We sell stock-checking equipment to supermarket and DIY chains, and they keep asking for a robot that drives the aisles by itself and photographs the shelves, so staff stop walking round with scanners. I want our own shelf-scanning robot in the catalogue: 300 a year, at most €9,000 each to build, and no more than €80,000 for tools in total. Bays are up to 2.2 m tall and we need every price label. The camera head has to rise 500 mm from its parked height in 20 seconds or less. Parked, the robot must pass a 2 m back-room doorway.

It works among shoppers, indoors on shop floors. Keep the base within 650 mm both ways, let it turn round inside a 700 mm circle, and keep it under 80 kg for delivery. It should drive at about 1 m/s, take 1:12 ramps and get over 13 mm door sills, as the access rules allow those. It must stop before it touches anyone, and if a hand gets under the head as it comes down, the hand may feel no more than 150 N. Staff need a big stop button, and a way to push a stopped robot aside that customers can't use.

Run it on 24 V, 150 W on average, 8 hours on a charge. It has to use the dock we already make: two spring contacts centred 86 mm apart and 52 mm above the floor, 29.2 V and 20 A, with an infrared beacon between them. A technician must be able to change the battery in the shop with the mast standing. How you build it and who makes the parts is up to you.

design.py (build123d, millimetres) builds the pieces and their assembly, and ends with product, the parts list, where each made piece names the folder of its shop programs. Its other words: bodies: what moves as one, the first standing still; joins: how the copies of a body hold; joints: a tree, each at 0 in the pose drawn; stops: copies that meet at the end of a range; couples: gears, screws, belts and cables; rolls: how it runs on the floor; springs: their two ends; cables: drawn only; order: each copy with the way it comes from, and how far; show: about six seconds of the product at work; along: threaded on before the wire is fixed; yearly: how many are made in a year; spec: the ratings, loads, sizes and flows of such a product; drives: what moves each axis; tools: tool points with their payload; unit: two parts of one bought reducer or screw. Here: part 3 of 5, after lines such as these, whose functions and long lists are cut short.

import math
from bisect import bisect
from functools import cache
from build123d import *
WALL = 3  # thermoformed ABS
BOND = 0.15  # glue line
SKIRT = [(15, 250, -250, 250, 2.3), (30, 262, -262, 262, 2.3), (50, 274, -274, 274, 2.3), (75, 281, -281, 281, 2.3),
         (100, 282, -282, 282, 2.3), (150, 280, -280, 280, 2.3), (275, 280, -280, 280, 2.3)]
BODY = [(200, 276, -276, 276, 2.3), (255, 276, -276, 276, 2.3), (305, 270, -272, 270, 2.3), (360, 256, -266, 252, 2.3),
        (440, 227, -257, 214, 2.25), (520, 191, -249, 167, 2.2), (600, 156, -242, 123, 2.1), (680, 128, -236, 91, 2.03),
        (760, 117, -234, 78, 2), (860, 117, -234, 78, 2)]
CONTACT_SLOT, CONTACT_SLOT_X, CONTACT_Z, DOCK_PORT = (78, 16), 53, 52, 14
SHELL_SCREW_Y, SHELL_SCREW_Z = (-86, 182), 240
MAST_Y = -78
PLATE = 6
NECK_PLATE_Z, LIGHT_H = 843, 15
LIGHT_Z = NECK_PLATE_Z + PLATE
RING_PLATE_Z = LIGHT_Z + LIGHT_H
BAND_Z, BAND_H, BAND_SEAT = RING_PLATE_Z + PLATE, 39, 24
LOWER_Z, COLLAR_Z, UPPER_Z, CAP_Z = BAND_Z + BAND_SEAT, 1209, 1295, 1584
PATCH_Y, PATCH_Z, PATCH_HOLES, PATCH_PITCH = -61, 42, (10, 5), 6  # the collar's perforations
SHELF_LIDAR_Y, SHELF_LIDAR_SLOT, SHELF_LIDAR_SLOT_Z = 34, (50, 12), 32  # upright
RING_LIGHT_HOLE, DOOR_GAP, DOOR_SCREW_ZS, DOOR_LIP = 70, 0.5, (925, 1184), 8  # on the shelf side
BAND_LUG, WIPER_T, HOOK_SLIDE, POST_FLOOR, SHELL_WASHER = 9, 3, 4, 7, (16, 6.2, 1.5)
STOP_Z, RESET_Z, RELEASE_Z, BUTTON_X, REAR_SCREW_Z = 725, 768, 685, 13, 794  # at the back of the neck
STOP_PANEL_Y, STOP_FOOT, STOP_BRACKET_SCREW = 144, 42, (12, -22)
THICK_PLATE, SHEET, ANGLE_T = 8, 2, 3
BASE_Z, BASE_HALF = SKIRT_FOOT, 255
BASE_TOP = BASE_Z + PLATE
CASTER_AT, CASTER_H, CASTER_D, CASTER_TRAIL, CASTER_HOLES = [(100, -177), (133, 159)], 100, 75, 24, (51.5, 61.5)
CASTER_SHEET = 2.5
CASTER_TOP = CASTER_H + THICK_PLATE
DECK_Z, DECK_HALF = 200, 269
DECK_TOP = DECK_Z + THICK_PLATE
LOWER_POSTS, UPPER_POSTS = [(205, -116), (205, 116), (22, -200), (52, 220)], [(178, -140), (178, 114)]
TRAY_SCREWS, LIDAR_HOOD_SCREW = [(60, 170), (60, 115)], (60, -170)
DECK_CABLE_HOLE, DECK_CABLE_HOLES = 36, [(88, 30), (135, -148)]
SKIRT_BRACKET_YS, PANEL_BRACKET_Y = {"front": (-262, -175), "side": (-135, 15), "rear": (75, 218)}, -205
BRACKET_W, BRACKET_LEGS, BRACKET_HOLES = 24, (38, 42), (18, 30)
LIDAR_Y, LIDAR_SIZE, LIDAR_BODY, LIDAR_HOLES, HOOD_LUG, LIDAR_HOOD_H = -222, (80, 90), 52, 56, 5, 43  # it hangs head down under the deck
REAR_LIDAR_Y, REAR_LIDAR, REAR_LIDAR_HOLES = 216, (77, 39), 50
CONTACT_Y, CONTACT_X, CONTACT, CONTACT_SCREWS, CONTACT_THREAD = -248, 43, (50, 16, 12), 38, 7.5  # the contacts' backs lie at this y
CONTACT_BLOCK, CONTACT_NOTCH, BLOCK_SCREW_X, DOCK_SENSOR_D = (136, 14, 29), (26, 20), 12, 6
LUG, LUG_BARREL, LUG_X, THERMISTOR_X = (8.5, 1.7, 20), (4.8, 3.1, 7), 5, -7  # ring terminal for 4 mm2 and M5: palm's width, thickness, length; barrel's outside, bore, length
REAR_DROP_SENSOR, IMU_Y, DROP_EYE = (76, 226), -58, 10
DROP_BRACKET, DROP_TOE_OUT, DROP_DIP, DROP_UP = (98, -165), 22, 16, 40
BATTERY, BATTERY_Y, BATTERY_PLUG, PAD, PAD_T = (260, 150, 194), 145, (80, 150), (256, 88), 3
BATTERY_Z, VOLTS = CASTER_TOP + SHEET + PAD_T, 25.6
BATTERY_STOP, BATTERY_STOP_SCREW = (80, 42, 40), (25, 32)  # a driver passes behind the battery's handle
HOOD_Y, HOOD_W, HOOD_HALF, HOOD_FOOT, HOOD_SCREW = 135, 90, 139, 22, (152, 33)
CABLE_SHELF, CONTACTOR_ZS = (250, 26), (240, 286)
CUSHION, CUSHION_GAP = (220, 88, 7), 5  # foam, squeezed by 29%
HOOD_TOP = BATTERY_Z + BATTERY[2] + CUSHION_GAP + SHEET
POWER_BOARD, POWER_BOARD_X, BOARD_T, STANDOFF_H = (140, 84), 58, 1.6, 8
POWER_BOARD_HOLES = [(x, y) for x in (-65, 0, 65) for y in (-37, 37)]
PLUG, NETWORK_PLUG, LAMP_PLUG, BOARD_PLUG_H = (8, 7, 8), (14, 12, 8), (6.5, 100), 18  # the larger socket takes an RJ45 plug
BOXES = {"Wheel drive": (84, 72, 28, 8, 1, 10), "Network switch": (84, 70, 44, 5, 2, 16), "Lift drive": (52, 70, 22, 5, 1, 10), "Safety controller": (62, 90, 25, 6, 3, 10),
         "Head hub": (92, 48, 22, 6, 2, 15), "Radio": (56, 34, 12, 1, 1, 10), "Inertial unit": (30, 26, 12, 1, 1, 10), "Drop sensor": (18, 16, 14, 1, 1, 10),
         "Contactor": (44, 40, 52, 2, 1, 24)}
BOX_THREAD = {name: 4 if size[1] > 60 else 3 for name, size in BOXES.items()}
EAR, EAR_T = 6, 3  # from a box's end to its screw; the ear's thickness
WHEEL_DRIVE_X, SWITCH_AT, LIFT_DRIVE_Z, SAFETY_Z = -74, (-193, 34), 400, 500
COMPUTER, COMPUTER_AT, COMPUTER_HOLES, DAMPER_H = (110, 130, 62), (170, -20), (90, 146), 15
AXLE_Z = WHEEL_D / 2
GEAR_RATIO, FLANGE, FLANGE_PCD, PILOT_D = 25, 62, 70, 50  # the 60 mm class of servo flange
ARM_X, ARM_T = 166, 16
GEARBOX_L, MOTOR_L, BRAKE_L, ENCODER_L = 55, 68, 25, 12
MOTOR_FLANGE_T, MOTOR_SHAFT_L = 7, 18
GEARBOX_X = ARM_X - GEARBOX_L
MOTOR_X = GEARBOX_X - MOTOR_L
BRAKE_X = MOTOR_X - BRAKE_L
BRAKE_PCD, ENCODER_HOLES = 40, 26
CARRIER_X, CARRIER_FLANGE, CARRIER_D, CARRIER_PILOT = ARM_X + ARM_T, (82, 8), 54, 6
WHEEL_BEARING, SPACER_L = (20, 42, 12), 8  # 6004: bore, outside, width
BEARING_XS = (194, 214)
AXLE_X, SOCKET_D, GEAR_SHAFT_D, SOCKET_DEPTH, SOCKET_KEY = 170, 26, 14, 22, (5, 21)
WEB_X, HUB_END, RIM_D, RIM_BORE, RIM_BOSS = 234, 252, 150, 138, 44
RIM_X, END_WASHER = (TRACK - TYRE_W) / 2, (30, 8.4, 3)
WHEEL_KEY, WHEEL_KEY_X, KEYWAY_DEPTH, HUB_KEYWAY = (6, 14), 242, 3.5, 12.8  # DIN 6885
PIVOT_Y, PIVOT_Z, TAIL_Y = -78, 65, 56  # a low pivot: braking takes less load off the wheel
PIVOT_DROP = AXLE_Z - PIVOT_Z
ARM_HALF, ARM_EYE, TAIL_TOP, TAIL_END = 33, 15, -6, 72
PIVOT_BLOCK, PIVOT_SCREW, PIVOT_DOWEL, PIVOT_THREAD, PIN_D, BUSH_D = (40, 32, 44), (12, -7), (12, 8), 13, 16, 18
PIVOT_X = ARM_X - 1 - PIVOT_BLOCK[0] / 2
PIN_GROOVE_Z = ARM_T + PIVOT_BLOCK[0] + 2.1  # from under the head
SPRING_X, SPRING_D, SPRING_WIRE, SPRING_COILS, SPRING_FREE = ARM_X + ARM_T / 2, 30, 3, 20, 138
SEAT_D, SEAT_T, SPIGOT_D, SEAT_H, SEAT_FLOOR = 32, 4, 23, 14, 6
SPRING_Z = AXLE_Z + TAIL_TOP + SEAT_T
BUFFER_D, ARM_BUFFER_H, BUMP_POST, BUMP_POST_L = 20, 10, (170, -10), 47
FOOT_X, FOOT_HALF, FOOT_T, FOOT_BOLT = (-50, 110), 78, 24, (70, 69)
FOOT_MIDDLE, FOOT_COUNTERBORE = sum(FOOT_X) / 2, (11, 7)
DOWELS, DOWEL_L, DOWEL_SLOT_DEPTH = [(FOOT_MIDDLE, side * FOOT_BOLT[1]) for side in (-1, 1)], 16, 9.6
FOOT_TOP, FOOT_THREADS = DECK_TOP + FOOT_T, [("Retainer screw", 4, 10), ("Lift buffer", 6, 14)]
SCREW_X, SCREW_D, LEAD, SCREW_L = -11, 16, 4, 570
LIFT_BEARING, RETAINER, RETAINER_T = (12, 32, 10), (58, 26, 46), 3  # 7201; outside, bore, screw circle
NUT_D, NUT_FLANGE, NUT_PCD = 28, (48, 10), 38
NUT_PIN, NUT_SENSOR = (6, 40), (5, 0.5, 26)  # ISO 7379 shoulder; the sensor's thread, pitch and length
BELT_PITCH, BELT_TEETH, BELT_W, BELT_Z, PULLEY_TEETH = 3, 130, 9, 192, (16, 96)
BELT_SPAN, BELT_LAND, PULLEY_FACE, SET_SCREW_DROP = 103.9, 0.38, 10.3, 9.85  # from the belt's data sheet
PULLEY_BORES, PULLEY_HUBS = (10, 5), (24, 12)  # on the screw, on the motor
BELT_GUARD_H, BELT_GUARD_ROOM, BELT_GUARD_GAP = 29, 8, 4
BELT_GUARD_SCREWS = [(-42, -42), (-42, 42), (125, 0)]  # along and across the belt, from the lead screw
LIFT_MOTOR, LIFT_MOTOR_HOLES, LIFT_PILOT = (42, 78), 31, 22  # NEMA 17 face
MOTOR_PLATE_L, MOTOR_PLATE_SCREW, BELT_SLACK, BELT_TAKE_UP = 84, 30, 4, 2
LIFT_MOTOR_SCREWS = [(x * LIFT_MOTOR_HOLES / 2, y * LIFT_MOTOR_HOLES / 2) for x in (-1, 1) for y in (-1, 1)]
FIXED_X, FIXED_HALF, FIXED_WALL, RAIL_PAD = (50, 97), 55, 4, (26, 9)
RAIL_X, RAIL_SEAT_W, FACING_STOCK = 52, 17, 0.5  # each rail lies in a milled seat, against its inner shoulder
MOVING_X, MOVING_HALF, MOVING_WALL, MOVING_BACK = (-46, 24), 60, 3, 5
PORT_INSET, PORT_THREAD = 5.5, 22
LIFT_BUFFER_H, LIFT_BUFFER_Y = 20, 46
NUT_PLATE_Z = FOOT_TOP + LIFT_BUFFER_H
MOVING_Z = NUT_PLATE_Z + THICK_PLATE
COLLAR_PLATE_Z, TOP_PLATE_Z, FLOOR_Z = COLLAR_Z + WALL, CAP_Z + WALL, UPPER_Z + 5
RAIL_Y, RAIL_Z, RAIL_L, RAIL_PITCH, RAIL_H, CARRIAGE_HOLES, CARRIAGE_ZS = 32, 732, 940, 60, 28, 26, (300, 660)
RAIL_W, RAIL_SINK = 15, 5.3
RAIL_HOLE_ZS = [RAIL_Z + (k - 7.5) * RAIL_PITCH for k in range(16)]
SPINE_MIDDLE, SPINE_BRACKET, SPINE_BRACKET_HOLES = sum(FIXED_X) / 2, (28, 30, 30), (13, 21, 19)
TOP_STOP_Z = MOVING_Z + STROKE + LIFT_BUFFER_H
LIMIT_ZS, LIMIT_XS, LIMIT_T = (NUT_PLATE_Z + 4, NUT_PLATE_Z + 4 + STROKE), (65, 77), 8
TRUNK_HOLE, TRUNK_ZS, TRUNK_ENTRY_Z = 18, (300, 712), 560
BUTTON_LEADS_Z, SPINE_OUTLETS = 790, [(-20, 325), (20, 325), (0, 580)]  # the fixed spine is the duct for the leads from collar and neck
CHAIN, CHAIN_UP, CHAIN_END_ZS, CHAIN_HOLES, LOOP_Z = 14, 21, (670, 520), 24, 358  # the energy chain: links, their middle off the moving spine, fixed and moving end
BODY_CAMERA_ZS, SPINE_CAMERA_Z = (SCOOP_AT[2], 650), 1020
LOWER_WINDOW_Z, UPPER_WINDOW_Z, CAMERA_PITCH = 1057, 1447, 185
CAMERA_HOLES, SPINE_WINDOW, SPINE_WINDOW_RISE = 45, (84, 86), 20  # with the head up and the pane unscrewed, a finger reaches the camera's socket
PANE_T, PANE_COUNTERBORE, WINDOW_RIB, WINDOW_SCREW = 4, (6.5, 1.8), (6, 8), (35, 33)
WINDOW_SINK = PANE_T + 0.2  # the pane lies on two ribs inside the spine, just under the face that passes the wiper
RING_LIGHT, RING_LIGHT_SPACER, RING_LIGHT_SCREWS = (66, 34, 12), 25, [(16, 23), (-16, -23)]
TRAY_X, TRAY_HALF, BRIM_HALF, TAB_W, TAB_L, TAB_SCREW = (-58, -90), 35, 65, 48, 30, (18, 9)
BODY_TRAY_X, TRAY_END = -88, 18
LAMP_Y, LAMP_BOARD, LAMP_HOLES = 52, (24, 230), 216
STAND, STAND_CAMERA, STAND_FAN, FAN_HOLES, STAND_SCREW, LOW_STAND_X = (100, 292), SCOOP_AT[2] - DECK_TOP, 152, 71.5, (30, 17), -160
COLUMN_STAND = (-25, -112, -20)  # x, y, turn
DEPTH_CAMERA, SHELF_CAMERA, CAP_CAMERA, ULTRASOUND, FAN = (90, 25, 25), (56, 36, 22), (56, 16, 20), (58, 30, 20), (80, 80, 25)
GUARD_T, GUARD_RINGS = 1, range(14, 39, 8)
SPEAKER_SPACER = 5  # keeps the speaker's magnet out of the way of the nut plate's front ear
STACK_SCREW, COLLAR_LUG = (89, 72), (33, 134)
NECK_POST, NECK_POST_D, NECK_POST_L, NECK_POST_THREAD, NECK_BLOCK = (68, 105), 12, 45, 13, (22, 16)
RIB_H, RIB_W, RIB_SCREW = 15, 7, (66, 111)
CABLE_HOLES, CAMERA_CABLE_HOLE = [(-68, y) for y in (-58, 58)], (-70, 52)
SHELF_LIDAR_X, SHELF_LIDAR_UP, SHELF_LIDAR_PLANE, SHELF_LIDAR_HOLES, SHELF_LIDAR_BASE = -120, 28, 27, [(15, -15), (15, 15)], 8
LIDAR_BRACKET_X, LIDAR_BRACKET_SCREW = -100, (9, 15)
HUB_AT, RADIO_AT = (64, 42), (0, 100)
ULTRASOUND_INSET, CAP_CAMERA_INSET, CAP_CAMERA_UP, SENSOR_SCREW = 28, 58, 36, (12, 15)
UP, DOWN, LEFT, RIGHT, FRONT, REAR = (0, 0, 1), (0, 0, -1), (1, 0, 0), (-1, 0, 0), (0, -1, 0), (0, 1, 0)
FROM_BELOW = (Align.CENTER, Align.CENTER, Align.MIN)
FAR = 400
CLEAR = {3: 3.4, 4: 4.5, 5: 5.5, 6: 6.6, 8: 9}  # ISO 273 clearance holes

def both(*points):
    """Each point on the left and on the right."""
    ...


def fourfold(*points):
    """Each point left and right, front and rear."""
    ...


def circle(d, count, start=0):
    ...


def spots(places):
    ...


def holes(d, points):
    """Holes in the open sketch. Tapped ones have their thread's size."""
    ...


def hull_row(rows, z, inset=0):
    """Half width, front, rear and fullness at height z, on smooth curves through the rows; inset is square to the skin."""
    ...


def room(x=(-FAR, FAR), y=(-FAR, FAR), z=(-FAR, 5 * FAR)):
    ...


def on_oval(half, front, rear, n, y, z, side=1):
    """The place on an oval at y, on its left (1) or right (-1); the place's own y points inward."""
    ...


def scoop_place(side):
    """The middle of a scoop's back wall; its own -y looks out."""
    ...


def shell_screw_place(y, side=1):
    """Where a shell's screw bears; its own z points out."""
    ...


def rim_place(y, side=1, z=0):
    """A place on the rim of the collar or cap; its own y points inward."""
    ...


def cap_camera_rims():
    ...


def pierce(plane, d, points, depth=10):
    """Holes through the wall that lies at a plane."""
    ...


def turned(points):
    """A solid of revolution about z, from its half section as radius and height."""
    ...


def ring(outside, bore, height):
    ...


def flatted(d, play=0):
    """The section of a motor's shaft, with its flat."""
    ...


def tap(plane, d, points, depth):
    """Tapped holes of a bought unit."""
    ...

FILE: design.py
def make_wheel_motor():
    """The case; its origin is on the flange."""
    with BuildPart() as case:
        with BuildSketch():
            RectangleRounded(60, 60, 5)
            holes(CLEAR[4], circle(FLANGE_PCD, 4, 45))
        extrude(amount=-MOTOR_FLANGE_T)
        add(turned([(0, -MOTOR_L), (28, -MOTOR_L), (29, 1 - MOTOR_L), (29, 0), (PILOT_D / 2 - 0.01, 0), (PILOT_D / 2 - 0.01, 2.5), (0, 2.5)]))
        add(turned([(0, -MOTOR_L), (3.05, -MOTOR_L), (3.05, 8 - MOTOR_L), (25.5, 8 - MOTOR_L), (25.5, -8), (4.05, -8), (4.05, 3), (0, 3)]), mode=Mode.SUBTRACT)
        tap(Plane.XY.offset(-MOTOR_L).reverse(), 3, [(x, -y) for x, y in circle(BRAKE_PCD, 3, 90)], 7)
        with Locations((0, 31, -MOTOR_L + 18)):  # the plug
            Box(16, 10, 20)
    return case.part


def make_wheel_stator():
    return turned([(15.5, 16 - MOTOR_L), (17, 11 - MOTOR_L), (23, 11 - MOTOR_L), (25.5, 16 - MOTOR_L), (25.5, -16), (23, -11), (17, -11), (15.5, -16)])


def make_wheel_rotor():
    tail = -MOTOR_L - BRAKE_L - 8
    with BuildPart() as rotor:
        add(turned([(0, tail), (3, tail), (3, 8.1 - MOTOR_L), (6, 8.1 - MOTOR_L), (6, 16 - MOTOR_L), (15, 16 - MOTOR_L), (15, -16), (6, -16), (6, -8.1), (4, -8.1),
                    (4, MOTOR_SHAFT_L), (0, MOTOR_SHAFT_L)]))
        add([room(y=(3.5, FAR), z=(3, FAR)), room(y=(2.5, FAR), z=(-FAR, -MOTOR_L))], mode=Mode.SUBTRACT)  # the flats
    return rotor.part


def make_brake():
    with BuildPart() as body:
        add(turned([(17, 0), (23, 0), (23, BRAKE_L), (3.5, BRAKE_L), (3.5, 8.5), (5.75, 8.5), (5.75, 4.2), (17, 4.2)]))
        pierce(Plane.XY, 3.2, circle(BRAKE_PCD, 3, 90), 3 * BRAKE_L)
        tap(Plane.XY.offset(BRAKE_L), 3, both((ENCODER_HOLES / 2, 0)), 6)
    return body.part


def on_rear_shaft(profile):
    with BuildPart() as disc:
        add(turned(profile))
        with BuildSketch():
            add(flatted(6))
        extrude(amount=BRAKE_L, mode=Mode.SUBTRACT)
    return disc.part


def make_brake_disc():
    return on_rear_shaft([(0, 0.1), (16.5, 0.1), (16.5, 4.1), (5.25, 4.1), (5.25, 8), (0, 8)])


def make_encoder():
    with BuildPart() as case:
        add(turned([(3.5, 0), (16.5, 0), (16.5, ENCODER_L), (0, ENCODER_L), (0, 9), (10.4, 9), (10.4, 2), (3.5, 2)]))
        pierce(Plane.XY, 3.2, both((ENCODER_HOLES / 2, 0)), 3 * ENCODER_L)
        with Locations((0, 17, 7)):  # the plug
            Box(10, 6, 6)
    return case.part


def make_encoder_disc():
    return on_rear_shaft([(0, 2.1), (4.5, 2.1), (4.5, 5), (10, 5), (10, 6), (4.5, 6), (4.5, 8.9), (0, 8.9)])


def rail_section(play=0):
    side, waist = RAIL_W / 2 + play, RAIL_W / 2 - 2 + play
    half = [(side, -play), (side, 6.7), (waist, 8.7), (waist, 10.2), (side, 12), (side, RAIL_W + play)]
    return Polygon(*half, *[(-x, z) for x, z in reversed(half)], align=None, mode=Mode.PRIVATE)


def make_rail():
    with BuildPart() as rail:
        with BuildSketch(Plane.XZ):
            add(rail_section())
        extrude(amount=RAIL_L / 2, both=True)
        with Locations(*[(0, z - RAIL_Z, RAIL_W) for z in RAIL_HOLE_ZS]):
            CounterBoreHole(CLEAR[4] / 2, 3.75, RAIL_SINK)
    return rail.part


def make_carriage():
    with BuildPart() as carriage:
        with Locations((0, 0, 4.3)):
            Box(34, 39.4, RAIL_H - 4.3, align=FROM_BELOW)
            Box(33, 61.4, RAIL_H - 5.5, align=FROM_BELOW)  # end caps
        with BuildSketch(Plane.XZ):
            add(rail_section(0.05))
        extrude(amount=40, both=True, mode=Mode.SUBTRACT)
        tap(Plane.XY.offset(RAIL_H), 4, fourfold((CARRIAGE_HOLES / 2, CARRIAGE_HOLES / 2)), 6)
    return carriage.part


def make_lead_screw():
    """Its origin is the collar that stands on the bearings; under it come their seat, the lock nut's thread and the pulley's seat."""
    journal = LIFT_BEARING[0] / 2
    with BuildPart() as spindle:
        add(turned([(0, -56), (4.5, -56), (5, -55.5), (5, -28), (journal, -28), (journal, 0), (SCREW_D / 2 + 1, 0), (SCREW_D / 2 + 1, 3), (SCREW_D / 2, 3),
                    (SCREW_D / 2, SCREW_L - 2), (SCREW_D / 2 - 2, SCREW_L), (0, SCREW_L)]))
        add(room(y=(4.5, FAR), z=(-60, -44)), mode=Mode.SUBTRACT)
    return spindle.part


def make_lead_nut():
    flange_d, flange_t = NUT_FLANGE
    with BuildPart() as nut:
        add(turned([(SCREW_D / 2 + 0.05, -flange_t), (flange_d / 2, -flange_t), (flange_d / 2, 0), (NUT_D / 2, 0), (NUT_D / 2, 34), (SCREW_D / 2 + 0.05, 34)]))
        with Locations(*[(x, y, -flange_t / 2) for x, y in circle(NUT_PCD, 2)]):
            Cylinder(2.5, flange_t, mode=Mode.SUBTRACT)
    return nut.part


def make_nut_pin():
    """A shoulder screw; its origin is the shoulder's foot."""
    d, length = NUT_PIN
    with BuildPart() as pin:
        add(turned([(0, -9.5), (2, -9.5), (2.5, -9), (2.5, 0), (d / 2, 0), (d / 2, length), (5, length), (5, length + 4.5), (0, length + 4.5)]))
        with BuildSketch(Plane.XY.offset(length + 4.5)):
            RegularPolygon(1.5, 6, major_radius=False)
        extrude(amount=-2.5, mode=Mode.SUBTRACT)
    return pin.part


def make_nut_sensor():
    d, _, length = NUT_SENSOR
    with BuildPart() as barrel:
        Cylinder(d / 2, length, align=FROM_BELOW)
    return barrel.part


def make_lift_motor():
    side, length = LIFT_MOTOR
    with BuildPart() as case:
        with BuildSketch():
            RectangleRounded(side, side, 5)
        extrude(amount=ENCODER_L - length)
        add(turned([(0, -length), (18, -length), (18, -20), (LIFT_PILOT / 2, -20), (LIFT_PILOT / 2, 2), (0, 2)]))  # the encoder is at the back
        add(turned([(0, 4 - length), (2.55, 4 - length), (2.55, 20 - length), (11.5, 20 - length), (11.5, -8), (2.55, -8), (2.55, 2), (0, 2)]), mode=Mode.SUBTRACT)
        tap(Plane.XY, 3, fourfold((LIFT_MOTOR_HOLES / 2, LIFT_MOTOR_HOLES / 2)), 7)
    return case.part


def make_lift_rotor():
    back = -LIFT_MOTOR[1]
    with BuildPart() as rotor:
        add(turned([(0, back + 5), (2.5, back + 5), (2.5, back + 20.1), (11, back + 20.1), (11, -8.1), (2.5, -8.1), (2.5, 30), (0, 30)]))
        add(room(y=(2, FAR), z=(8, 40)), mode=Mode.SUBTRACT)
    return rotor.part


def pitch_radius(teeth):
    return teeth * BELT_PITCH / (2 * math.pi)


def belt_point(s, out):
    """The point s along the belt and out from its cords. The big pulley is at the origin, the small one along x."""
    small, big = map(pitch_radius, PULLEY_TEETH)
    lean = math.asin((big - small) / BELT_SPAN)
    run, wrap = BELT_SPAN * math.cos(lean), small * (math.pi - 2 * lean)
    if s < run:
        return (big + out) * math.sin(lean) + s * math.cos(lean), (big + out) * math.cos(lean) - s * math.sin(lean)
    if s < run + wrap:
        turn = math.pi / 2 - lean - (s - run) / small
        return BELT_SPAN + (small + out) * math.cos(turn), (small + out) * math.sin(turn)
    if s < 2 * run + wrap:
        x, y = belt_point(2 * run + wrap - s - 1e-9, out)
        return x, -y
    turn = lean - math.pi / 2 - (s - 2 * run - wrap) / big
    return (big + out) * math.cos(turn), (big + out) * math.sin(turn)


def belt_teeth():
    """One tooth lies at the far side of each pulley."""
    small, big = map(pitch_radius, PULLEY_TEETH)
    lean = math.asin((big - small) / BELT_SPAN)
    middle = BELT_SPAN * math.cos(lean) + small * (math.pi / 2 - lean)
    return [belt_point((middle + k * BELT_PITCH) % (BELT_TEETH * BELT_PITCH), -BELT_LAND - 0.35) for k in range(BELT_TEETH)]


def belt_outline(out):
    small, big = (pitch_radius(teeth) + out for teeth in PULLEY_TEETH)
    sin = (big - small) / BELT_SPAN
    cos = math.sqrt(1 - sin ** 2)
    near, far = (big * sin, big * cos), (BELT_SPAN + small * sin, small * cos)
    with BuildSketch(mode=Mode.PRIVATE) as outline:
        with BuildLine():
            ThreePointArc((near[0], -near[1]), (-big, 0), near)
            Line(near, far)
            ThreePointArc(far, (BELT_SPAN + small, 0), (far[0], -far[1]))
            Line((far[0], -far[1]), (near[0], -near[1]))
        make_face()
    return outline.sketch


def make_lift_belt():
    with BuildPart() as belt:
        with BuildSketch():
            add(belt_outline(0.8))
            add(belt_outline(-BELT_LAND), mode=Mode.SUBTRACT)
            with Locations(*belt_teeth()):
                Circle(0.8)
        extrude(amount=BELT_W / 2, both=True)
    return belt.part


def pulley(teeth, bore, hub_d):
    """HTD 3M. Its origin is in the belt's plane; the hub, with a set screw along y, points to -z."""
    rim, face = pitch_radius(teeth) - BELT_LAND, PULLEY_FACE / 2
    with BuildPart() as wheel:
        with BuildSketch():
            Circle(rim)
            with PolarLocations(rim - 0.35, teeth):
                Circle(0.93, mode=Mode.SUBTRACT)
        extrude(amount=face, both=True)
        with BuildSketch(Plane.XY.offset(face), Plane.XY.offset(-face - 1.2)):
            Circle(rim + 1.7)
        extrude(amount=1.2)
        with Locations((0, 0, -SET_SCREW_DROP)):
            Cylinder(hub_d / 2, 7)
        Hole(bore / 2)
        with Locations(Plane((0, 0, -SET_SCREW_DROP), z_dir=REAR)):
            Cylinder(1.5, hub_d, align=FROM_BELOW, mode=Mode.SUBTRACT)
    return wheel.part


def make_set_screw():
    return turned([(0, -4), (1, -4), (1.5, -3.5), (1.5, 0), (0, 0)])


def plugs(points, size=PLUG):
    with Locations(*points):
        Box(*size)


def box_plugs(name):
    _, width, height, count, rows, pitch = BOXES[name]
    return [(pitch * (k - (count - 1) / 2), width / 2 - (6 if pitch == 10 else 8) - 26 * row, height) for row in range(rows) for k in range(count)]


def boxed_unit(name):
    """A bought unit in its case, with an ear at each end and one to three rows of keyed plugs on top."""
    length, width, height = BOXES[name][:3]
    with BuildPart() as unit:
        with BuildSketch():
            RectangleRounded(length + 2 * EAR + 9, 12, 2)
            holes(CLEAR[BOX_THREAD[name]], both((length / 2 + EAR, 0)))
        extrude(amount=EAR_T)
        with BuildSketch():
            RectangleRounded(length, width, 2)
        extrude(amount=height)
        plugs(box_plugs(name), PLUG if BOXES[name][5] == 10 else NETWORK_PLUG)
        if name.endswith("drive"):  # cooling fins
            with Locations((0, -8, height)):
                with GridLocations(7, 1, int(length // 7) - 1, 1):
                    Box(4, width - 14, 10, mode=Mode.SUBTRACT)
        if name == "Radio":  # two aerials
            with Locations(*both((length / 2 - 6, 6 - width / 2, 0))):
                Cylinder(4, 66, align=FROM_BELOW)
    return unit.part


def computer_plugs():
    return [(x - COMPUTER[0] / 2, 16 * (k - 3.5), COMPUTER[2]) for x in (8, 30) for k in range(8)]


def make_computer():
    with BuildPart() as computer:
        with BuildSketch():
            RectangleRounded(COMPUTER[0], COMPUTER_HOLES[1] + 14, 3)
            holes(CLEAR[4], fourfold((COMPUTER_HOLES[0] / 2, COMPUTER_HOLES[1] / 2)))
        extrude(amount=EAR_T)
        Box(*COMPUTER, align=FROM_BELOW)
        with Locations((19, 0, COMPUTER[2])):
            with GridLocations(8, 1, 8, 1):
                Box(5, 2 * COMPUTER[1], 28, mode=Mode.SUBTRACT)
        plugs([Location(point, 90) for point in computer_plugs()], NETWORK_PLUG)
    return computer.part


def make_battery():
    with BuildPart() as battery:
        Box(*BATTERY, align=FROM_BELOW)
        fillet(battery.edges().filter_by(Axis.Z), 6)
        chamfer(battery.faces().sort_by(Axis.Z)[0].edges(), 1)
        plugs([(BATTERY_PLUG[0], -BATTERY[1] / 2, BATTERY_PLUG[1])], (36, 24, 16))
        with Locations((0, BATTERY[1] / 2, BATTERY[2] / 2)):  # the handle
            Box(130, 56, 16)
            with Locations((0, 11, 0)):
                Box(110, 22, 16, mode=Mode.SUBTRACT)
    return battery.part


def make_lidar():
    side, height = LIDAR_SIZE
    with BuildPart() as lidar:
        with BuildSketch():
            RectangleRounded(side, side, 10)
        extrude(amount=LIDAR_BODY)
        add(turned([(0, LIDAR_BODY), (35, LIDAR_BODY), (31, height - 2), (29, height), (0, height)]))
        tap(Plane.YX, 4, fourfold((LIDAR_HOLES / 2, LIDAR_HOLES / 2)), 10)
        plugs(both((12, side / 2, 16)), (14, 10, 12))
    return lidar.part


def make_rear_lidar():
    side, height = REAR_LIDAR
    with BuildPart() as lidar:
        with BuildSketch():
            RectangleRounded(side, side, 12)
        extrude(amount=16)
        add(turned([(0, 16), (35, 16), (32, height - 2), (30, height), (0, height)]))
        tap(Plane.YX, 3, fourfold((REAR_LIDAR_HOLES / 2, REAR_LIDAR_HOLES / 2)), 8)
        plugs(both((8, side / 2, 8)), (14, 10, 12))
    return lidar.part


def make_shelf_lidar():
    with BuildPart() as lidar:
        with BuildSketch():
            RectangleRounded(38, 38, 3)
            holes(CLEAR[3], SHELF_LIDAR_HOLES)
        extrude(amount=SHELF_LIDAR_BASE)
        Cylinder(16, 35, align=FROM_BELOW)
        plugs([(19, 0, 4)], (8, 8, 6))
    return lidar.part


def sensor(size, eyes, eye_d, plug, plug_size=(10, 8, 8)):
    """A sensor that looks along z, with two M3 holes in its back."""
    width, height, depth = size
    with BuildPart() as case:
        with BuildSketch():
            RectangleRounded(width, height, 5)
        extrude(amount=depth)
        tap(Plane.XY.offset(depth), eye_d, [(x, 0) for x in eyes], 1.5)
        tap(Plane.XY.reverse(), 3, both((CAMERA_HOLES / 2, 0)), 6.5)
        plugs([plug], plug_size)
    return case.part


def make_shelf_camera():
    with BuildPart() as camera:
        add(sensor(SHELF_CAMERA, [0], 20, (0, SHELF_CAMERA[1] / 2, 10), (14, 8, 12)))
        add(turned([(0, 20), (13, 20), (13, 30), (15, 30), (15, 44), (12, 44), (11, 42), (0, 43)]))
    return camera.part


def make_ring_light():
    with BuildPart() as light:
        add(ring(*RING_LIGHT))
        tap(Plane.XY.reverse(), 3, [(x, -y) for x, y in RING_LIGHT_SCREWS], 10)
    return light.part


def make_depth_camera():
    return sensor(DEPTH_CAMERA, (-30, -8, 20, 33), 9, (0, 0, 0))


def make_cap_camera():
    return sensor(CAP_CAMERA, (-9, 0, 9), 7, (CAP_CAMERA[0] / 2, 0, 10))


def make_ultrasound_array():
    return sensor(ULTRASOUND, (-18, 0, 18), 16, (0, ULTRASOUND[1] / 2, 8))


def make_dock_sensor():
    return turned([(0, -24), (DOCK_SENSOR_D / 2 - 0.05, -24), (DOCK_SENSOR_D / 2 - 0.05, 0), (4.5, 0), (4.5, 3), (0, 3)])


def make_charge_lug():
    """Its lead leaves along x."""
    (width, t, length), (barrel_d, bore, barrel) = LUG, LUG_BARREL
    throat = length - width / 2 - barrel
    with BuildPart() as lug:
        with BuildSketch():
            Circle(width / 2)
            Rectangle(throat, width, align=(Align.MIN, Align.CENTER))
            holes(5.3, MIDDLE)
        extrude(amount=t)
        with BuildSketch(Plane.YZ.offset(throat)):
            with Locations((0, barrel_d / 2)):
                Circle(barrel_d / 2)
                Circle(bore / 2, mode=Mode.SUBTRACT)
        extrude(amount=barrel)
    return lug.part

def make_contact_thermistor():
    with BuildPart() as probe:
        with BuildSketch():
            RegularPolygon(3.5, 6, major_radius=False)
        extrude(amount=5)
        add(turned([(0, -6), (1.6, -6), (2, -5.6), (2, 0), (0, 0)]))
    return probe.part


def make_limit_switch():
    with BuildPart() as switch:
        with BuildSketch():
            RectangleRounded(28, 12, 1)
            holes(3.2, both(((LIMIT_XS[1] - LIMIT_XS[0]) / 2, 0)))
        extrude(amount=LIMIT_T)
    return switch.part


def make_fan_frame():
    with BuildPart() as frame:
        with BuildSketch():
            RectangleRounded(*FAN[:2], 4)
            holes(76.4, [(0, 0)])
            holes(4.3, fourfold((FAN_HOLES / 2, FAN_HOLES / 2)))
        extrude(amount=FAN[2])
        with BuildSketch():  # struts and the motor's base
            Circle(17.5)
            Rectangle(78, 4)
            Rectangle(4, 78)
        extrude(amount=3)
    return frame.part


def make_fan_rotor():
    with BuildPart() as rotor:
        with Locations((0, 0, 3)):
            Cylinder(17.5, FAN[2] - 3.5, align=FROM_BELOW)
        with Locations(*[Rot(0, 0, 360 * k / 7) * Pos(26, 0, 14) * Rot(45, 0, 0) for k in range(7)]):
            Box(21, 20, 1.2)
    return rotor.part


def make_speaker():
    with BuildPart() as speaker:
        with BuildSketch():
            RectangleRounded(*FAN[:2], 4)
            holes(CLEAR[4], fourfold((FAN_HOLES / 2, FAN_HOLES / 2)))
        extrude(amount=EAR_T)
        add(turned([(0, -20), (20, -20), (20, -13), (24, -13), (36, 0), (0, 0)]))
        add(turned([(0, -7), (8, -10), (33, EAR_T), (0, EAR_T)]), mode=Mode.SUBTRACT)
    return speaker.part


def make_stop_body():
    return turned([(0, -40), (10, -40), (10, -13), (11, -13), (11, 0), (14.75, 0), (14.75, 11), (9.05, 11), (9.05, -1), (0, -1)])


def make_stop_head():
    with BuildPart() as head:
        add(turned([(0, 4), (9, 4), (9, 20), (20, 20), (20, 39), (0, 39)]))
        fillet(head.edges().sort_by(Axis.Z)[-1], 9)
    return head.part


def make_stop_nut():
    return turned([(11, -PLATE - 6), (14.5, -PLATE - 6), (14.5, -PLATE), (11, -PLATE)])


def panel_button():
    return turned([(0, -26), (7, -26), (7, -15), (8, -15), (8, 0), (9, 0), (9, 1.2), (8.2, 2), (6, 2), (6, 2.3), (0, 2.3)])


def make_release_switch():
    with BuildPart() as switch:
        add(panel_button())
        Cylinder(6, 7, align=FROM_BELOW)
        with Locations((0, 0, 7)):
            Box(1.6, 6, 24, mode=Mode.SUBTRACT)
    return switch.part


# ---------------------------------------------------------------- where every copy stands
def aim(point, way=UP, across=None):
    """A place whose own z points along way."""
    return Plane(point, x_dir=across, z_dir=way).location


def level(points, z, way=UP):
    return [aim((x, y, z), way, LEFT) for x, y in points]


def on(frames, points, z=0, turn=Location()):
    """Every point in every frame."""
    return [frame * Pos(x, y, z) * turn for frame in frames for x, y in points]


def masted(points, z, way=UP):
    return [MAST * place for place in level(points, z, way)]


def shelfward(x, z):
    return aim((x, MAST_Y, z), RIGHT, FRONT)


def ears(name):
    return on(PLACES[name], both((BOXES[name][0] / 2 + EAR, 0)), EAR_T)


def rim_brackets(rows, ys, z, gap):
    """Flat brackets inside a curved cover: their edges stand a glue line off it."""
    places = []
    for y, side in ((y, side) for y in ys for side in (1, -1)):
        here, ahead = (on_oval(*hull_row(rows, SHELL_SCREW_Z), y + step, z, side) for step in (0, 1))
        step = (here.inverse() * ahead).position
        places.append(here * Pos(0, WALL + gap + step.Y * (BRACKET_W / 2 / step.X) ** 2))
    return places


HERE, MAST, HALF_TURN = Location(), Pos(0, MAST_Y), Rot(0, 0, 180)
FLIP, UPRIGHT = Rot(0, 180, 0), Rot(90, 0, 0)  # own z reversed; own z looks along -y
MIDDLE = [(0, 0)]
DRIVES = [aim((0, 0, AXLE_Z), (side, 0, 0), (0, side, 0)) for side in (1, -1)]  # own z points outward along the axle
PIVOTS = [Pos(0, PIVOT_Y, -PIVOT_DROP) * drive for drive in DRIVES]
SPRING_SPOTS = both((SPRING_X, TAIL_Y))
PIVOT_BLOCKS = level(both((PIVOT_X, PIVOT_Y)), BASE_TOP)
PIVOT_SCREW_SPOTS = spots(on(PIVOT_BLOCKS, both(PIVOT_SCREW)))
CASTERS = level(both(*CASTER_AT), CASTER_H)
CONTACTS = [aim((side * CONTACT_X, CONTACT_Y, CONTACT_Z), REAR, (side, 0, 0)) for side in (1, -1)]  # own z points out of the back
CONTACT_THREADS = {4: [*both((CONTACT_SCREWS / 2, 0)), (THERMISTOR_X, 0)], 5: [(LUG_X, 0)]}
CONTACT_BLOCK_AT = Pos(0, CONTACT_Y + CONTACT_BLOCK[1] / 2, BASE_TOP)
BLOCK_HOLES = both(*[(CONTACT_X + side * CONTACT_SCREWS / 2, CONTACT_Z - BASE_TOP) for side in (-1, 1)])
DROP_BRACKETS = [Location((side * DROP_BRACKET[0], DROP_BRACKET[1], CASTER_TOP), side * DROP_TOE_OUT) for side in (1, -1)]
FRONT_DROP_SENSORS = [bracket * Rot(DROP_DIP - 90, 0, 0) * Pos(0, -DROP_UP, SHEET) for bracket in DROP_BRACKETS]
BATTERY_STOP_AT = Pos(0, BATTERY_Y + BATTERY[1] / 2 + 0.5, CASTER_TOP)
SKIRT_BRACKETS = rim_brackets(SKIRT, sum(SKIRT_BRACKET_YS.values(), ()), DECK_TOP + ANGLE_T, BOND)
BODY_BRACKETS = rim_brackets(BODY, (PANEL_BRACKET_Y, SHELL_SCREW_Y[0]), DECK_TOP, 2 * BOND) + rim_brackets(BODY, SHELL_SCREW_Y[1:], DECK_TOP, 0.4)
SHELL_SCREWS = [shell_screw_place(y, side) for y in SHELL_SCREW_Y for side in (1, -1)]
NECK_POSTS, NECK_PEGS = (masted(both((NECK_POST[0], way * NECK_POST[1])), NECK_PLATE_Z, DOWN) for way in (1, -1))
NECK_BLOCKS = [MAST * Pos(0, 0, NECK_PLATE_Z - NECK_POST_L - NECK_BLOCK[1] / 2) * turn * Pos(*NECK_POST) for turn in (HERE, Rot(180, 0, 0), HALF_TURN, FLIP)]
BLOCK_SEATS = on(NECK_POSTS, MIDDLE, NECK_POST_L + NECK_BLOCK[1])
STANDS = [*[scoop_place(side) * Pos(0, WALL + 1 + DEPTH_CAMERA[2] + SHEET, -STAND_CAMERA) * HALF_TURN for side in (1, -1)],
          Location((LOW_STAND_X, MAST_Y, DECK_TOP), -90), MAST * Location((*COLUMN_STAND[:2], BAND_Z), COLUMN_STAND[2])]
MOUNTS = on(STANDS[:2], [(0, SHEET)], 0, HALF_TURN * UPRIGHT) + on(STANDS[2:], MIDDLE, 0, UPRIGHT)
FANS = on(MOUNTS[:3], [(0, STAND_FAN)])  # the first is the speaker
FAN_SPOTS = fourfold((FAN_HOLES / 2, FAN_HOLES / 2))
CAMERA_SPOTS = both((CAMERA_HOLES / 2, 0))
SCREW_AXIS, MOTOR_AXIS = [(SCREW_X, 0)], [(SCREW_X, BELT_SPAN)]
FIXED_PORTS = [(x, y) for x in (FIXED_X[0] + PORT_INSET, FIXED_X[1] - PORT_INSET) for y in (PORT_INSET - FIXED_HALF, FIXED_HALF - PORT_INSET)]
MOVING_PORTS = [(x, y) for x in (MOVING_X[0] + PORT_INSET, MOVING_X[1] - PORT_INSET) for y in (PORT_INSET - MOVING_HALF, MOVING_HALF - PORT_INSET)]
RAILS = on([shelfward(RAIL_X, RAIL_Z)], both((RAIL_Y, 0)))
CARRIAGES = on(RAILS, [(0, z - RAIL_Z) for z in CARRIAGE_ZS])
SPINE_BRACKETS = [MAST * aim((SPINE_MIDDLE, side * FIXED_HALF, z), (0, side, 0), (across, 0, 0))
                  for side, z, across in ((-1, NECK_PLATE_Z, -1), (1, NECK_PLATE_Z, 1), (-1, TOP_STOP_Z, 1))]
SHELF_HOLES = [bracket * Pos(0, 0, SPINE_BRACKET_HOLES[2]) * UPRIGHT for bracket in SPINE_BRACKETS]
LIMIT_SWITCHES = [MAST * aim((sum(LIMIT_XS) / 2, FIXED_HALF, z), REAR, LEFT) for z in LIMIT_ZS]
PULLEYS = [MAST * aim((SCREW_X, 0, BELT_Z), UP, REAR), MAST * aim((SCREW_X, BELT_SPAN, BELT_Z), DOWN, REAR)]
BELT_GUARD = MAST * aim((SCREW_X, 0, DECK_Z - BELT_GUARD_H), UP, REAR)
CHAIN_SPOTS = both((CHAIN_HOLES / 2, 0))
CHAIN_ENDS = [MAST * aim((x, MOVING_HALF, z), REAR, LEFT) for x, z in zip((SPINE_MIDDLE, SCREW_X), CHAIN_END_ZS)]
FIXED_SPINE_M3 = [(x, z) for x in LIMIT_XS for z in LIMIT_ZS] + [(SPINE_MIDDLE + x, CHAIN_END_ZS[0]) for x, _ in CHAIN_SPOTS]
SPINE_GROMMETS = [*[MAST * aim((SPINE_MIDDLE, FIXED_HALF, z), REAR) for z in (*TRUNK_ZS, BUTTON_LEADS_Z)], *[MAST * aim((FIXED_X[1], y, z), LEFT) for y, z in SPINE_OUTLETS]]
# The cable saddles on each piece; leads run along a saddle's own y
SADDLES = {"Base plate-1": level([(0, -165), (0, -120), (0, 110)], BASE_TOP),
           "Deck-1": level([(88, -85), (-92, -110), (88, -25), (-92, -25)], DECK_Z, DOWN) + [Location((x, -140, DECK_Z), 90) * FLIP for x in (80, -80)],
           "Electronics tray-1": [Location((x, HOOD_Y - (HOOD_W + CABLE_SHELF[1]) / 2, HOOD_TOP), 90) for x in (-105, -20, 40)],
           "Body tray-1": [MAST * aim((BODY_TRAY_X + 14, side * TRAY_HALF, z), (0, side, 0), LEFT) for side in (-1, 1) for z in (380, 560, 760)],
           "Lower tray-1": [MAST * aim((sum(TRAY_X) / 2, side * TRAY_HALF, LOWER_WINDOW_Z - 70), (0, side, 0), LEFT) for side in (-1, 1)],
           "Moving spine-1": [MAST * aim((SCREW_X, MOVING_HALF - MOVING_WALL, MOVING_Z + 80), FRONT, LEFT)]}
STOP_BRACKET = MAST * Pos(0, STOP_PANEL_Y, NECK_PLATE_Z)
STOP, RESET, ON_OFF, RELEASE = (MAST * aim((x, STOP_PANEL_Y, z), REAR, RIGHT) for x, z in [(0, STOP_Z), *both((BUTTON_X, RESET_Z)), (0, RELEASE_Z)])
TAB_SPOTS, BODY_TAB_SPOTS = ([(x, side * TAB_SCREW[1]) for side in (-1, 1)] for x in (TRAY_X[0] - TAB_SCREW[0], BODY_TRAY_X + TAB_SCREW[0]))
# The ends of the three trays: their screws' spots, height, the way that the end faces, and the plate that it lies on
TRAY_ENDS = [(BODY_TAB_SPOTS, DECK_TOP, -1, THICK_PLATE), (BODY_TAB_SPOTS, NECK_PLATE_Z, 1, PLATE), (TAB_SPOTS, BAND_Z, -1, PLATE),
             (TAB_SPOTS, COLLAR_PLATE_Z, 1, PLATE), (TAB_SPOTS, FLOOR_Z + PLATE, -1, PLATE), (TAB_SPOTS, TOP_PLATE_Z, 1, PLATE)]
WINDOW_ZS = (LOWER_WINDOW_Z, UPPER_WINDOW_Z)
LAMPS = on([shelfward(TRAY_X[1], z) for z in WINDOW_ZS], both((LAMP_Y, 0)))
SHELF_CAMERAS = [MOUNTS[2] * Pos(0, STAND_CAMERA), shelfward(BODY_TRAY_X, BODY_CAMERA_ZS[1]),
                 *[shelfward(TRAY_X[0] - SHEET, z + k * CAMERA_PITCH / 2) * turn for z in WINDOW_ZS for k, turn in ((-1, HERE), (1, HALF_TURN))],  # their sockets face each other
                 shelfward(MOVING_X[1] - MOVING_BACK, SPINE_CAMERA_Z)]
SPINE_PANE = shelfward(MOVING_X[0] + WINDOW_SINK, SPINE_CAMERA_Z + SPINE_WINDOW_RISE)
DEPTH_CAMERAS = on(MOUNTS[:2], [(0, STAND_CAMERA)]) + on(MOUNTS[3:], [(0, STAND_CAMERA)], 0, Rot(0, 0, 90))
ULTRASOUND_BRACKETS = [MAST * rim_place(PATCH_Y, side, COLLAR_PLATE_Z + PLATE) * Pos(0, ULTRASOUND_INSET) for side in (1, -1)]
ULTRASOUNDS = on(ULTRASOUND_BRACKETS, MIDDLE, PATCH_Z - WALL - PLATE, UPRIGHT)
CAP_BRACKETS = [MAST * Pos(0, 0, TOP_PLATE_Z + PLATE) * rim * Pos(0, CAP_CAMERA_INSET) for rim in cap_camera_rims()]
CAP_CAMERAS = [bracket * Rot(135, 0, 0) * Pos(0, CAP_CAMERA_UP) for bracket in CAP_BRACKETS]
LIDAR_BRACKETS = [MAST * Location((LIDAR_BRACKET_X, SHELF_LIDAR_Y - SHELF_LIDAR_PLANE, z + PLATE), 180) for z in (COLLAR_PLATE_Z, TOP_PLATE_Z)]
SHELF_LIDARS = [MAST * aim((SHELF_LIDAR_X, SHELF_LIDAR_Y - SHELF_LIDAR_PLANE, z + PLATE + SHELF_LIDAR_UP), REAR, LEFT) for z in (COLLAR_PLATE_Z, TOP_PLATE_Z)]
COVER_POSTS = [shelfward(TRAY_X[0] - SHEET, z) for z in DOOR_SCREW_ZS]
RIB_ZS = (COLLAR_Z - RIB_H, FLOOR_Z + PLATE, CAP_Z - RIB_H)
POWER_BOARD_AT = Pos(POWER_BOARD_X, HOOD_Y, HOOD_TOP - SHEET + STANDOFF_H)
DAMPERS = on([Pos(*COMPUTER_AT, DECK_TOP)], fourfold((COMPUTER_HOLES[0] / 2, COMPUTER_HOLES[1] / 2)))

PLACES = {
    # chassis
    "Base plate": [Pos(0, 0, BASE_Z)],
    "Lower post": level(both(*LOWER_POSTS), BASE_TOP),
    "Upper post": level(both(*UPPER_POSTS), CASTER_TOP),
    "Lower post screw": level(both(*LOWER_POSTS), BASE_Z, DOWN),
    "Upper post screw": level(both(*UPPER_POSTS), CASTER_H, DOWN),
    "Caster plate screw": level(both(*LOWER_POSTS), CASTER_TOP),
    "Deck screw": level(both(*UPPER_POSTS), DECK_TOP),
    **dict.fromkeys(("Front caster plate", "Rear caster plate"), [Pos(0, 0, CASTER_H)]),
    **dict.fromkeys(("Caster top", "Caster fork", "Caster wheel"), CASTERS),
    "Caster screw": on(CASTERS, fourfold((CASTER_HOLES[0] / 2, CASTER_HOLES[1] / 2)), -CASTER_SHEET, FLIP),
    "Deck": [Pos(0, 0, DECK_Z)],
    "Deck grommet": level(both(*DECK_CABLE_HOLES), DECK_TOP) + masted([(SCREW_X, 20)], TOP_PLATE_Z + PLATE),
    "Cable saddle": sum(SADDLES.values(), []),
    "Lidar": [Pos(0, LIDAR_Y, DECK_Z) * FLIP],
    "Lidar screw": on([Pos(0, LIDAR_Y, DECK_TOP)], fourfold((LIDAR_HOLES / 2, LIDAR_HOLES / 2))),
    "Rear lidar": [Pos(0, REAR_LIDAR_Y, BASE_TOP) * HALF_TURN],
    "Rear lidar screw": on([Pos(0, REAR_LIDAR_Y, BASE_Z)], fourfold((REAR_LIDAR_HOLES / 2, REAR_LIDAR_HOLES / 2)), 0, FLIP),
    "Lidar hood": [Pos(0, 0, CASTER_TOP)],
    "Lidar hood screw": level(both(LIDAR_HOOD_SCREW), CASTER_TOP + HOOD_LUG),
    "Contact block": [CONTACT_BLOCK_AT],
    "Block screw": on([CONTACT_BLOCK_AT], both((BLOCK_SCREW_X, 0)), CONTACT_BLOCK[2]),
    "Charge contact": CONTACTS,
    "Contact screw": on(CONTACTS, both((CONTACT_SCREWS / 2, 0)), CONTACT_BLOCK[1]),
    "Charge lug": [aim((side * (CONTACT_X + LUG_X), CONTACT_Y, CONTACT_Z), REAR, UP) for side in (1, -1)],
    "Lug screw with thread lock": on(CONTACTS, [(LUG_X, 0)], LUG[1]),
    "Contact thermistor": on(CONTACTS, [(THERMISTOR_X, 0)]),
    "Dock sensor": [aim((0, CONTACT_Y, CONTACT_Z), FRONT, LEFT)],
    "Drop sensor": FRONT_DROP_SENSORS + [Location((x, y, BASE_TOP), 90) for x, y in both(REAR_DROP_SENSOR)],
    "Drop bracket": DROP_BRACKETS,
    "Drop bracket screw": on(DROP_BRACKETS, both(SENSOR_SCREW), SHEET),
    "Inertial unit": [Pos(0, IMU_Y, BASE_TOP)],
    # drive units, the left one first
    "Pivot block": PIVOT_BLOCKS,
    "Pivot dowel": on(PIVOT_BLOCKS, both(PIVOT_DOWEL), -PLATE),
    "Pivot screw": level(PIVOT_SCREW_SPOTS, BASE_Z, DOWN),
    "Pivot bush": [pivot * place for pivot in PIVOTS for place in (Pos(0, 0, ARM_X - 1), Pos(0, 0, ARM_X - 1 - PIVOT_BLOCK[0]) * FLIP)],
    "Pivot pin": on(PIVOTS, MIDDLE, CARRIER_X, FLIP),
    "Pin circlip": on(PIVOTS, MIDDLE, CARRIER_X - PIN_GROOVE_Z, FLIP),
    "Swing arm": [aim((x, 0, AXLE_Z), LEFT, REAR) for x in (ARM_X, -CARRIER_X)],
    **dict.fromkeys(("Gearbox case", "Gearbox sun", "Gearbox output"), on(DRIVES, MIDDLE, ARM_X)),
    **dict.fromkeys(("Wheel motor", "Wheel stator", "Wheel rotor"), on(DRIVES, MIDDLE, GEARBOX_X)),
    "Motor screw": on(DRIVES, circle(FLANGE_PCD, 4, 45), GEARBOX_X - MOTOR_FLANGE_T, FLIP),
    **dict.fromkeys(("Brake", "Brake disc"), on(DRIVES, MIDDLE, MOTOR_X, FLIP)),
    "Brake screw": on(DRIVES, circle(BRAKE_PCD, 3, 90), BRAKE_X, FLIP),
    **dict.fromkeys(("Encoder", "Encoder disc"), on(DRIVES, MIDDLE, BRAKE_X, FLIP)),
    "Encoder screw": on(DRIVES, both((ENCODER_HOLES / 2, 0)), BRAKE_X - ENCODER_L, FLIP),
    "Wheel carrier": on(DRIVES, MIDDLE, CARRIER_X),
    "Carrier screw": on(DRIVES, circle(FLANGE_PCD, 4, 45), CARRIER_X + CARRIER_FLANGE[1]),
    **dict.fromkeys(("Wheel bearing outer ring", "Wheel bearing inner ring"), [drive * Pos(0, 0, x) for drive in DRIVES for x in BEARING_XS]),
    "Bearing circlip": on(DRIVES, MIDDLE, BEARING_XS[0], FLIP),
    "Axle": on(DRIVES, MIDDLE, AXLE_X),
    "Bearing spacer": [drive * Pos(0, 0, x + WHEEL_BEARING[2]) for drive in DRIVES for x in BEARING_XS],
    "Wheel key": on(DRIVES, [(WHEEL_BEARING[0] / 2 - KEYWAY_DEPTH, 0)], WHEEL_KEY_X, Rot(0, 90, 0)),
    **dict.fromkeys(("Wheel rim", "Tyre"), on(DRIVES, MIDDLE, RIM_X)),
    "End washer": on(DRIVES, MIDDLE, HUB_END),
    "End screw with thread lock": on(DRIVES, MIDDLE, HUB_END + END_WASHER[2]),
    "Spring seat": level(SPRING_SPOTS, AXLE_Z + TAIL_TOP),
    "Seat screw": level(SPRING_SPOTS, AXLE_Z + TAIL_TOP + SEAT_FLOOR),
    "Wheel spring": level(SPRING_SPOTS, SPRING_Z),
    "Spring guide": level(SPRING_SPOTS, DECK_Z, DOWN),
    "Guide screw": level(SPRING_SPOTS, DECK_TOP),
    "Bump post": level(both(BUMP_POST), DECK_Z, DOWN),
    "Bump post screw": level(both(BUMP_POST), DECK_TOP),
    "Bump buffer": level(both(BUMP_POST), DECK_Z - BUMP_POST_L, DOWN),
    "Droop buffer": level(SPRING_SPOTS, BASE_TOP),
    # battery and electronics
    "Battery tray": [Pos(0, BATTERY_Y, CASTER_TOP)],
    "Battery tray screw": level(both(*TRAY_SCREWS), CASTER_TOP + SHEET),
    "Battery pad": [Pos(0, BATTERY_Y, BATTERY_Z - PAD_T)],
    "Battery cushion": [Pos(0, HOOD_Y, HOOD_TOP - SHEET - CUSHION[2])],
    "Battery": [Pos(0, BATTERY_Y, BATTERY_Z)],
    "Battery stop": [BATTERY_STOP_AT],
    "Battery stop screw": on([BATTERY_STOP_AT], both(BATTERY_STOP_SCREW), ANGLE_T),
    "Electronics tray": [Pos(0, HOOD_Y, DECK_TOP)],
    "Hood screw": on([Pos(0, HOOD_Y, DECK_TOP + SHEET)], fourfold(HOOD_SCREW)),
    "Board standoff": on([POWER_BOARD_AT], POWER_BOARD_HOLES, -STANDOFF_H),
    "Power board": [POWER_BOARD_AT],
    "Board screw": on([POWER_BOARD_AT], POWER_BOARD_HOLES, BOARD_T),
    "Wheel drive": [Pos(WHEEL_DRIVE_X, HOOD_Y, HOOD_TOP) * HALF_TURN],
    "Contactor": [aim((HOOD_HALF, HOOD_Y, z), LEFT, REAR) for z in CONTACTOR_ZS],
    "Network switch": [Location((*SWITCH_AT, DECK_TOP), -90)],
    "Lift drive": [MAST * aim((FIXED_X[1], 0, LIFT_DRIVE_Z), LEFT, FRONT)],
    "Safety controller": [MAST * aim((FIXED_X[1], 0, SAFETY_Z), LEFT, REAR)],
    "Damper": DAMPERS,
    "Computer": [Pos(*COMPUTER_AT, DECK_TOP + DAMPER_H)],
    "Computer screw": on(DAMPERS, MIDDLE, DAMPER_H + EAR_T),
    "Camera stand": STANDS,
    "Stand screw": on(STANDS, both(STAND_SCREW), SHEET),
    "Speaker spacer": on(FANS[:1], FAN_SPOTS),
    "Speaker": on(FANS[:1], MIDDLE, SPEAKER_SPACER),
    "Speaker screw": on(FANS[:1], FAN_SPOTS, SPEAKER_SPACER + EAR_T),
    **dict.fromkeys(("Fan frame", "Fan rotor"), FANS[1:]),
    "Fan guard": on(FANS[1:], MIDDLE, FAN[2]),
    "Fan screw": on(FANS[1:], FAN_SPOTS, FAN[2] + GUARD_T),
    # mast
    "Mast foot": masted(MIDDLE, DECK_TOP),
    "Foot bolt": on(masted([(FOOT_MIDDLE, 0)], FOOT_TOP), fourfold(FOOT_BOLT)),
    "Dowel": masted(DOWELS, DECK_Z + 1),
    **dict.fromkeys(("Lift bearing outer ring", "Lift bearing inner ring"), [MAST * Pos(SCREW_X, 0, FOOT_TOP - k * LIFT_BEARING[2]) for k in (2, 1)]),
    "Bearing retainer": masted(SCREW_AXIS, FOOT_TOP),
    "Retainer screw": on(masted(SCREW_AXIS, FOOT_TOP), circle(RETAINER[2], 4, 45), RETAINER_T),
    "Lead screw": [MAST * aim((SCREW_X, 0, FOOT_TOP), UP, REAR)],
    "Bearing nut with thread lock": masted(SCREW_AXIS, FOOT_TOP - 2 * LIFT_BEARING[2], DOWN),
    "Lead nut": masted(SCREW_AXIS, NUT_PLATE_Z),
    "Nut pin": on(masted(SCREW_AXIS, NUT_PLATE_Z), circle(NUT_PCD, 2)),
    "Nut sensor with thread lock": masted([(SCREW_X, NUT_PCD / 2)], NUT_PLATE_Z + 0.4),
    "Nut plate": masted(MIDDLE, NUT_PLATE_Z),
    **dict.fromkeys(("Lift motor", "Lift rotor"), [MAST * aim((SCREW_X, BELT_SPAN, DECK_TOP + PLATE), DOWN, REAR)]),
    "Lift motor screw": on(masted(MOTOR_AXIS, DECK_TOP), LIFT_MOTOR_SCREWS, 0, FLIP),
    "Motor plate": on(masted(MOTOR_AXIS, DECK_TOP), MIDDLE, PLATE, FLIP),
    "Motor plate screw": on(masted(MOTOR_AXIS, DECK_TOP), both((MOTOR_PLATE_SCREW, 0)), PLATE),
    "Screw pulley": PULLEYS[:1],
    "Motor pulley": PULLEYS[1:],
    "Set screw with thread lock": [wheel * aim((0, bore / 2 + 3.5, -SET_SCREW_DROP), REAR) for wheel, bore in zip(PULLEYS, PULLEY_BORES)],
    "Lift belt": PULLEYS[:1],
    "Belt guard": [BELT_GUARD],
    "Belt guard screw": on([BELT_GUARD], BELT_GUARD_SCREWS, 0, FLIP),
    "Lift buffer": masted([(SCREW_X, side * LIFT_BUFFER_Y) for side in (-1, 1)], FOOT_TOP) + SHELF_HOLES[2:],
    "Fixed spine": masted(MIDDLE, FOOT_TOP),
    "Moving spine": masted(MIDDLE, MOVING_Z),
    "Spine screw": masted(FIXED_PORTS, DECK_TOP + FOOT_COUNTERBORE[1], DOWN),
    "Nut plate screw": masted(MOVING_PORTS, NUT_PLATE_Z, DOWN),
    "Spine top screw": masted(FIXED_PORTS, COLLAR_PLATE_Z + PLATE) + masted(MOVING_PORTS, TOP_PLATE_Z + PLATE),
    "Rail": RAILS,
    "Rail screw": on(RAILS, [(0, z - RAIL_Z) for z in RAIL_HOLE_ZS], RAIL_W - RAIL_SINK),
    "Carriage": CARRIAGES,
    "Carriage screw": on(CARRIAGES, fourfold((CARRIAGE_HOLES / 2, CARRIAGE_HOLES / 2)), RAIL_H + MOVING_BACK),
    "Spine bracket": SPINE_BRACKETS,
    "Spine bracket screw": on(SPINE_BRACKETS, both((SPINE_BRACKET_HOLES[0] / 2, SPINE_BRACKET_HOLES[1])), PLATE),
    "Limit switch": LIMIT_SWITCHES,
    "Limit switch screw": on(LIMIT_SWITCHES, both(((LIMIT_XS[1] - LIMIT_XS[0]) / 2, 0)), LIMIT_T),
    "Trunk grommet": SPINE_GROMMETS[:1],
    "Chain end": CHAIN_ENDS,
    "Chain spacer": on(CHAIN_ENDS[:1], CHAIN_SPOTS, FIXED_HALF - MOVING_HALF),
    "Fixed chain screw": on(CHAIN_ENDS[:1], CHAIN_SPOTS, EAR_T),
    "Moving chain screw": on(CHAIN_ENDS[1:], CHAIN_SPOTS, EAR_T),
    "Grommet": [*masted(CABLE_HOLES, NECK_PLATE_Z + PLATE), *masted(CABLE_HOLES, RING_PLATE_Z + PLATE), *masted([(SPINE_MIDDLE, 0)], COLLAR_PLATE_Z + PLATE), *SPINE_GROMMETS[1:],
                MAST * aim((SCREW_X, MOVING_HALF, TRUNK_ENTRY_Z), REAR), *masted([CAMERA_CABLE_HOLE], TOP_PLATE_Z + PLATE)],
    "Spine window": [SPINE_PANE],
    "Spine window screw": on([SPINE_PANE], fourfold(WINDOW_SCREW), PANE_T - PANE_COUNTERBORE[1]),
    "Spine camera screw": on(SHELF_CAMERAS[-1:], CAMERA_SPOTS, -MOVING_BACK, FLIP),
    # trays, cameras and lamps, from the bottom up
    "Body tray": masted(MIDDLE, DECK_TOP),
    "Lower tray": masted(MIDDLE, BAND_Z),
    "Upper tray": masted(MIDDLE, FLOOR_Z + PLATE),
    "Clinch nut": [place for points, z, way, _ in TRAY_ENDS for place in masted(points, z - way * SHEET, (0, 0, -way))],
    "Tray screw": [place for points, z, way, plate in TRAY_ENDS for place in masted(points, z + way * plate, (0, 0, way))],
    "Shelf camera": SHELF_CAMERAS,
    "Depth camera": DEPTH_CAMERAS,
    "Ultrasound array": ULTRASOUNDS,
    "Cap camera": CAP_CAMERAS,
    "Camera screw": on(SHELF_CAMERAS[:-1] + DEPTH_CAMERAS + ULTRASOUNDS + CAP_CAMERAS, CAMERA_SPOTS, -SHEET, FLIP),
    "Lamp board": LAMPS,
    "Lamp screw": on(LAMPS, [(0, k * LAMP_HOLES / 2) for k in (-1, 0, 1)], BOARD_T),
    "Ring light": on(SHELF_CAMERAS[:2], MIDDLE, RING_LIGHT_SPACER),
    "Ring light spacer": on(SHELF_CAMERAS[:2], RING_LIGHT_SCREWS),
    "Ring light screw": on(SHELF_CAMERAS[:2], RING_LIGHT_SCREWS, -SHEET, FLIP),
    "Cover post": COVER_POSTS,
    "Cover post screw": on(COVER_POSTS, MIDDLE, -SHEET, FLIP),
    "Ultrasound bracket": ULTRASOUND_BRACKETS,
    "Cap camera bracket": CAP_BRACKETS,
    "Sensor bracket screw": on(ULTRASOUND_BRACKETS + CAP_BRACKETS, both(SENSOR_SCREW), SHEET),
    "Shelf lidar": SHELF_LIDARS,
    "Lidar bracket": LIDAR_BRACKETS,
    "Lidar bracket screw": on(LIDAR_BRACKETS, both(LIDAR_BRACKET_SCREW), SHEET),
    "Shelf lidar screw": on(SHELF_LIDARS, SHELF_LIDAR_HOLES, SHELF_LIDAR_BASE),
    "Head hub": [MAST * Location((*HUB_AT, TOP_PLATE_Z + PLATE), 90)],
    "Radio": [MAST * Location((*RADIO_AT, TOP_PLATE_Z + PLATE), 180)],
    # neck
    "Neck plate": masted(MIDDLE, NECK_PLATE_Z),
    "Neck plate screw": on(SHELF_HOLES[:2], MIDDLE, PLATE),
    "Stop bracket": [STOP_BRACKET],
    "Stop bracket screw": on([STOP_BRACKET], both(STOP_BRACKET_SCREW), PLATE),
    **dict.fromkeys(("Stop button", "Stop head", "Stop nut"), [STOP]),
    **dict.fromkeys(("Reset button", "Reset nut"), [RESET]),
    **dict.fromkeys(("Power button", "Power nut"), [ON_OFF]),
    **dict.fromkeys(("Release switch", "Release nut"), [RELEASE]),
    "Ring carrier": [Pos(0, MAST_Y, LIGHT_Z) * Rot(0, 0, -90)],
    "LED strip": masted(MIDDLE, LIGHT_Z + LIGHT_H / 2),
    "Light ring": masted(MIDDLE, LIGHT_Z),
    "Ring plate": masted(MIDDLE, RING_PLATE_Z),
    "Foot band": [Pos(0, MAST_Y, BAND_Z) * Rot(0, 0, -90)],
    **dict.fromkeys(("Left neck collar", "Right neck collar"), [Rot(0, 0, -90)]),
    "Stack screw": masted(fourfold(STACK_SCREW), BAND_Z + BAND_LUG),
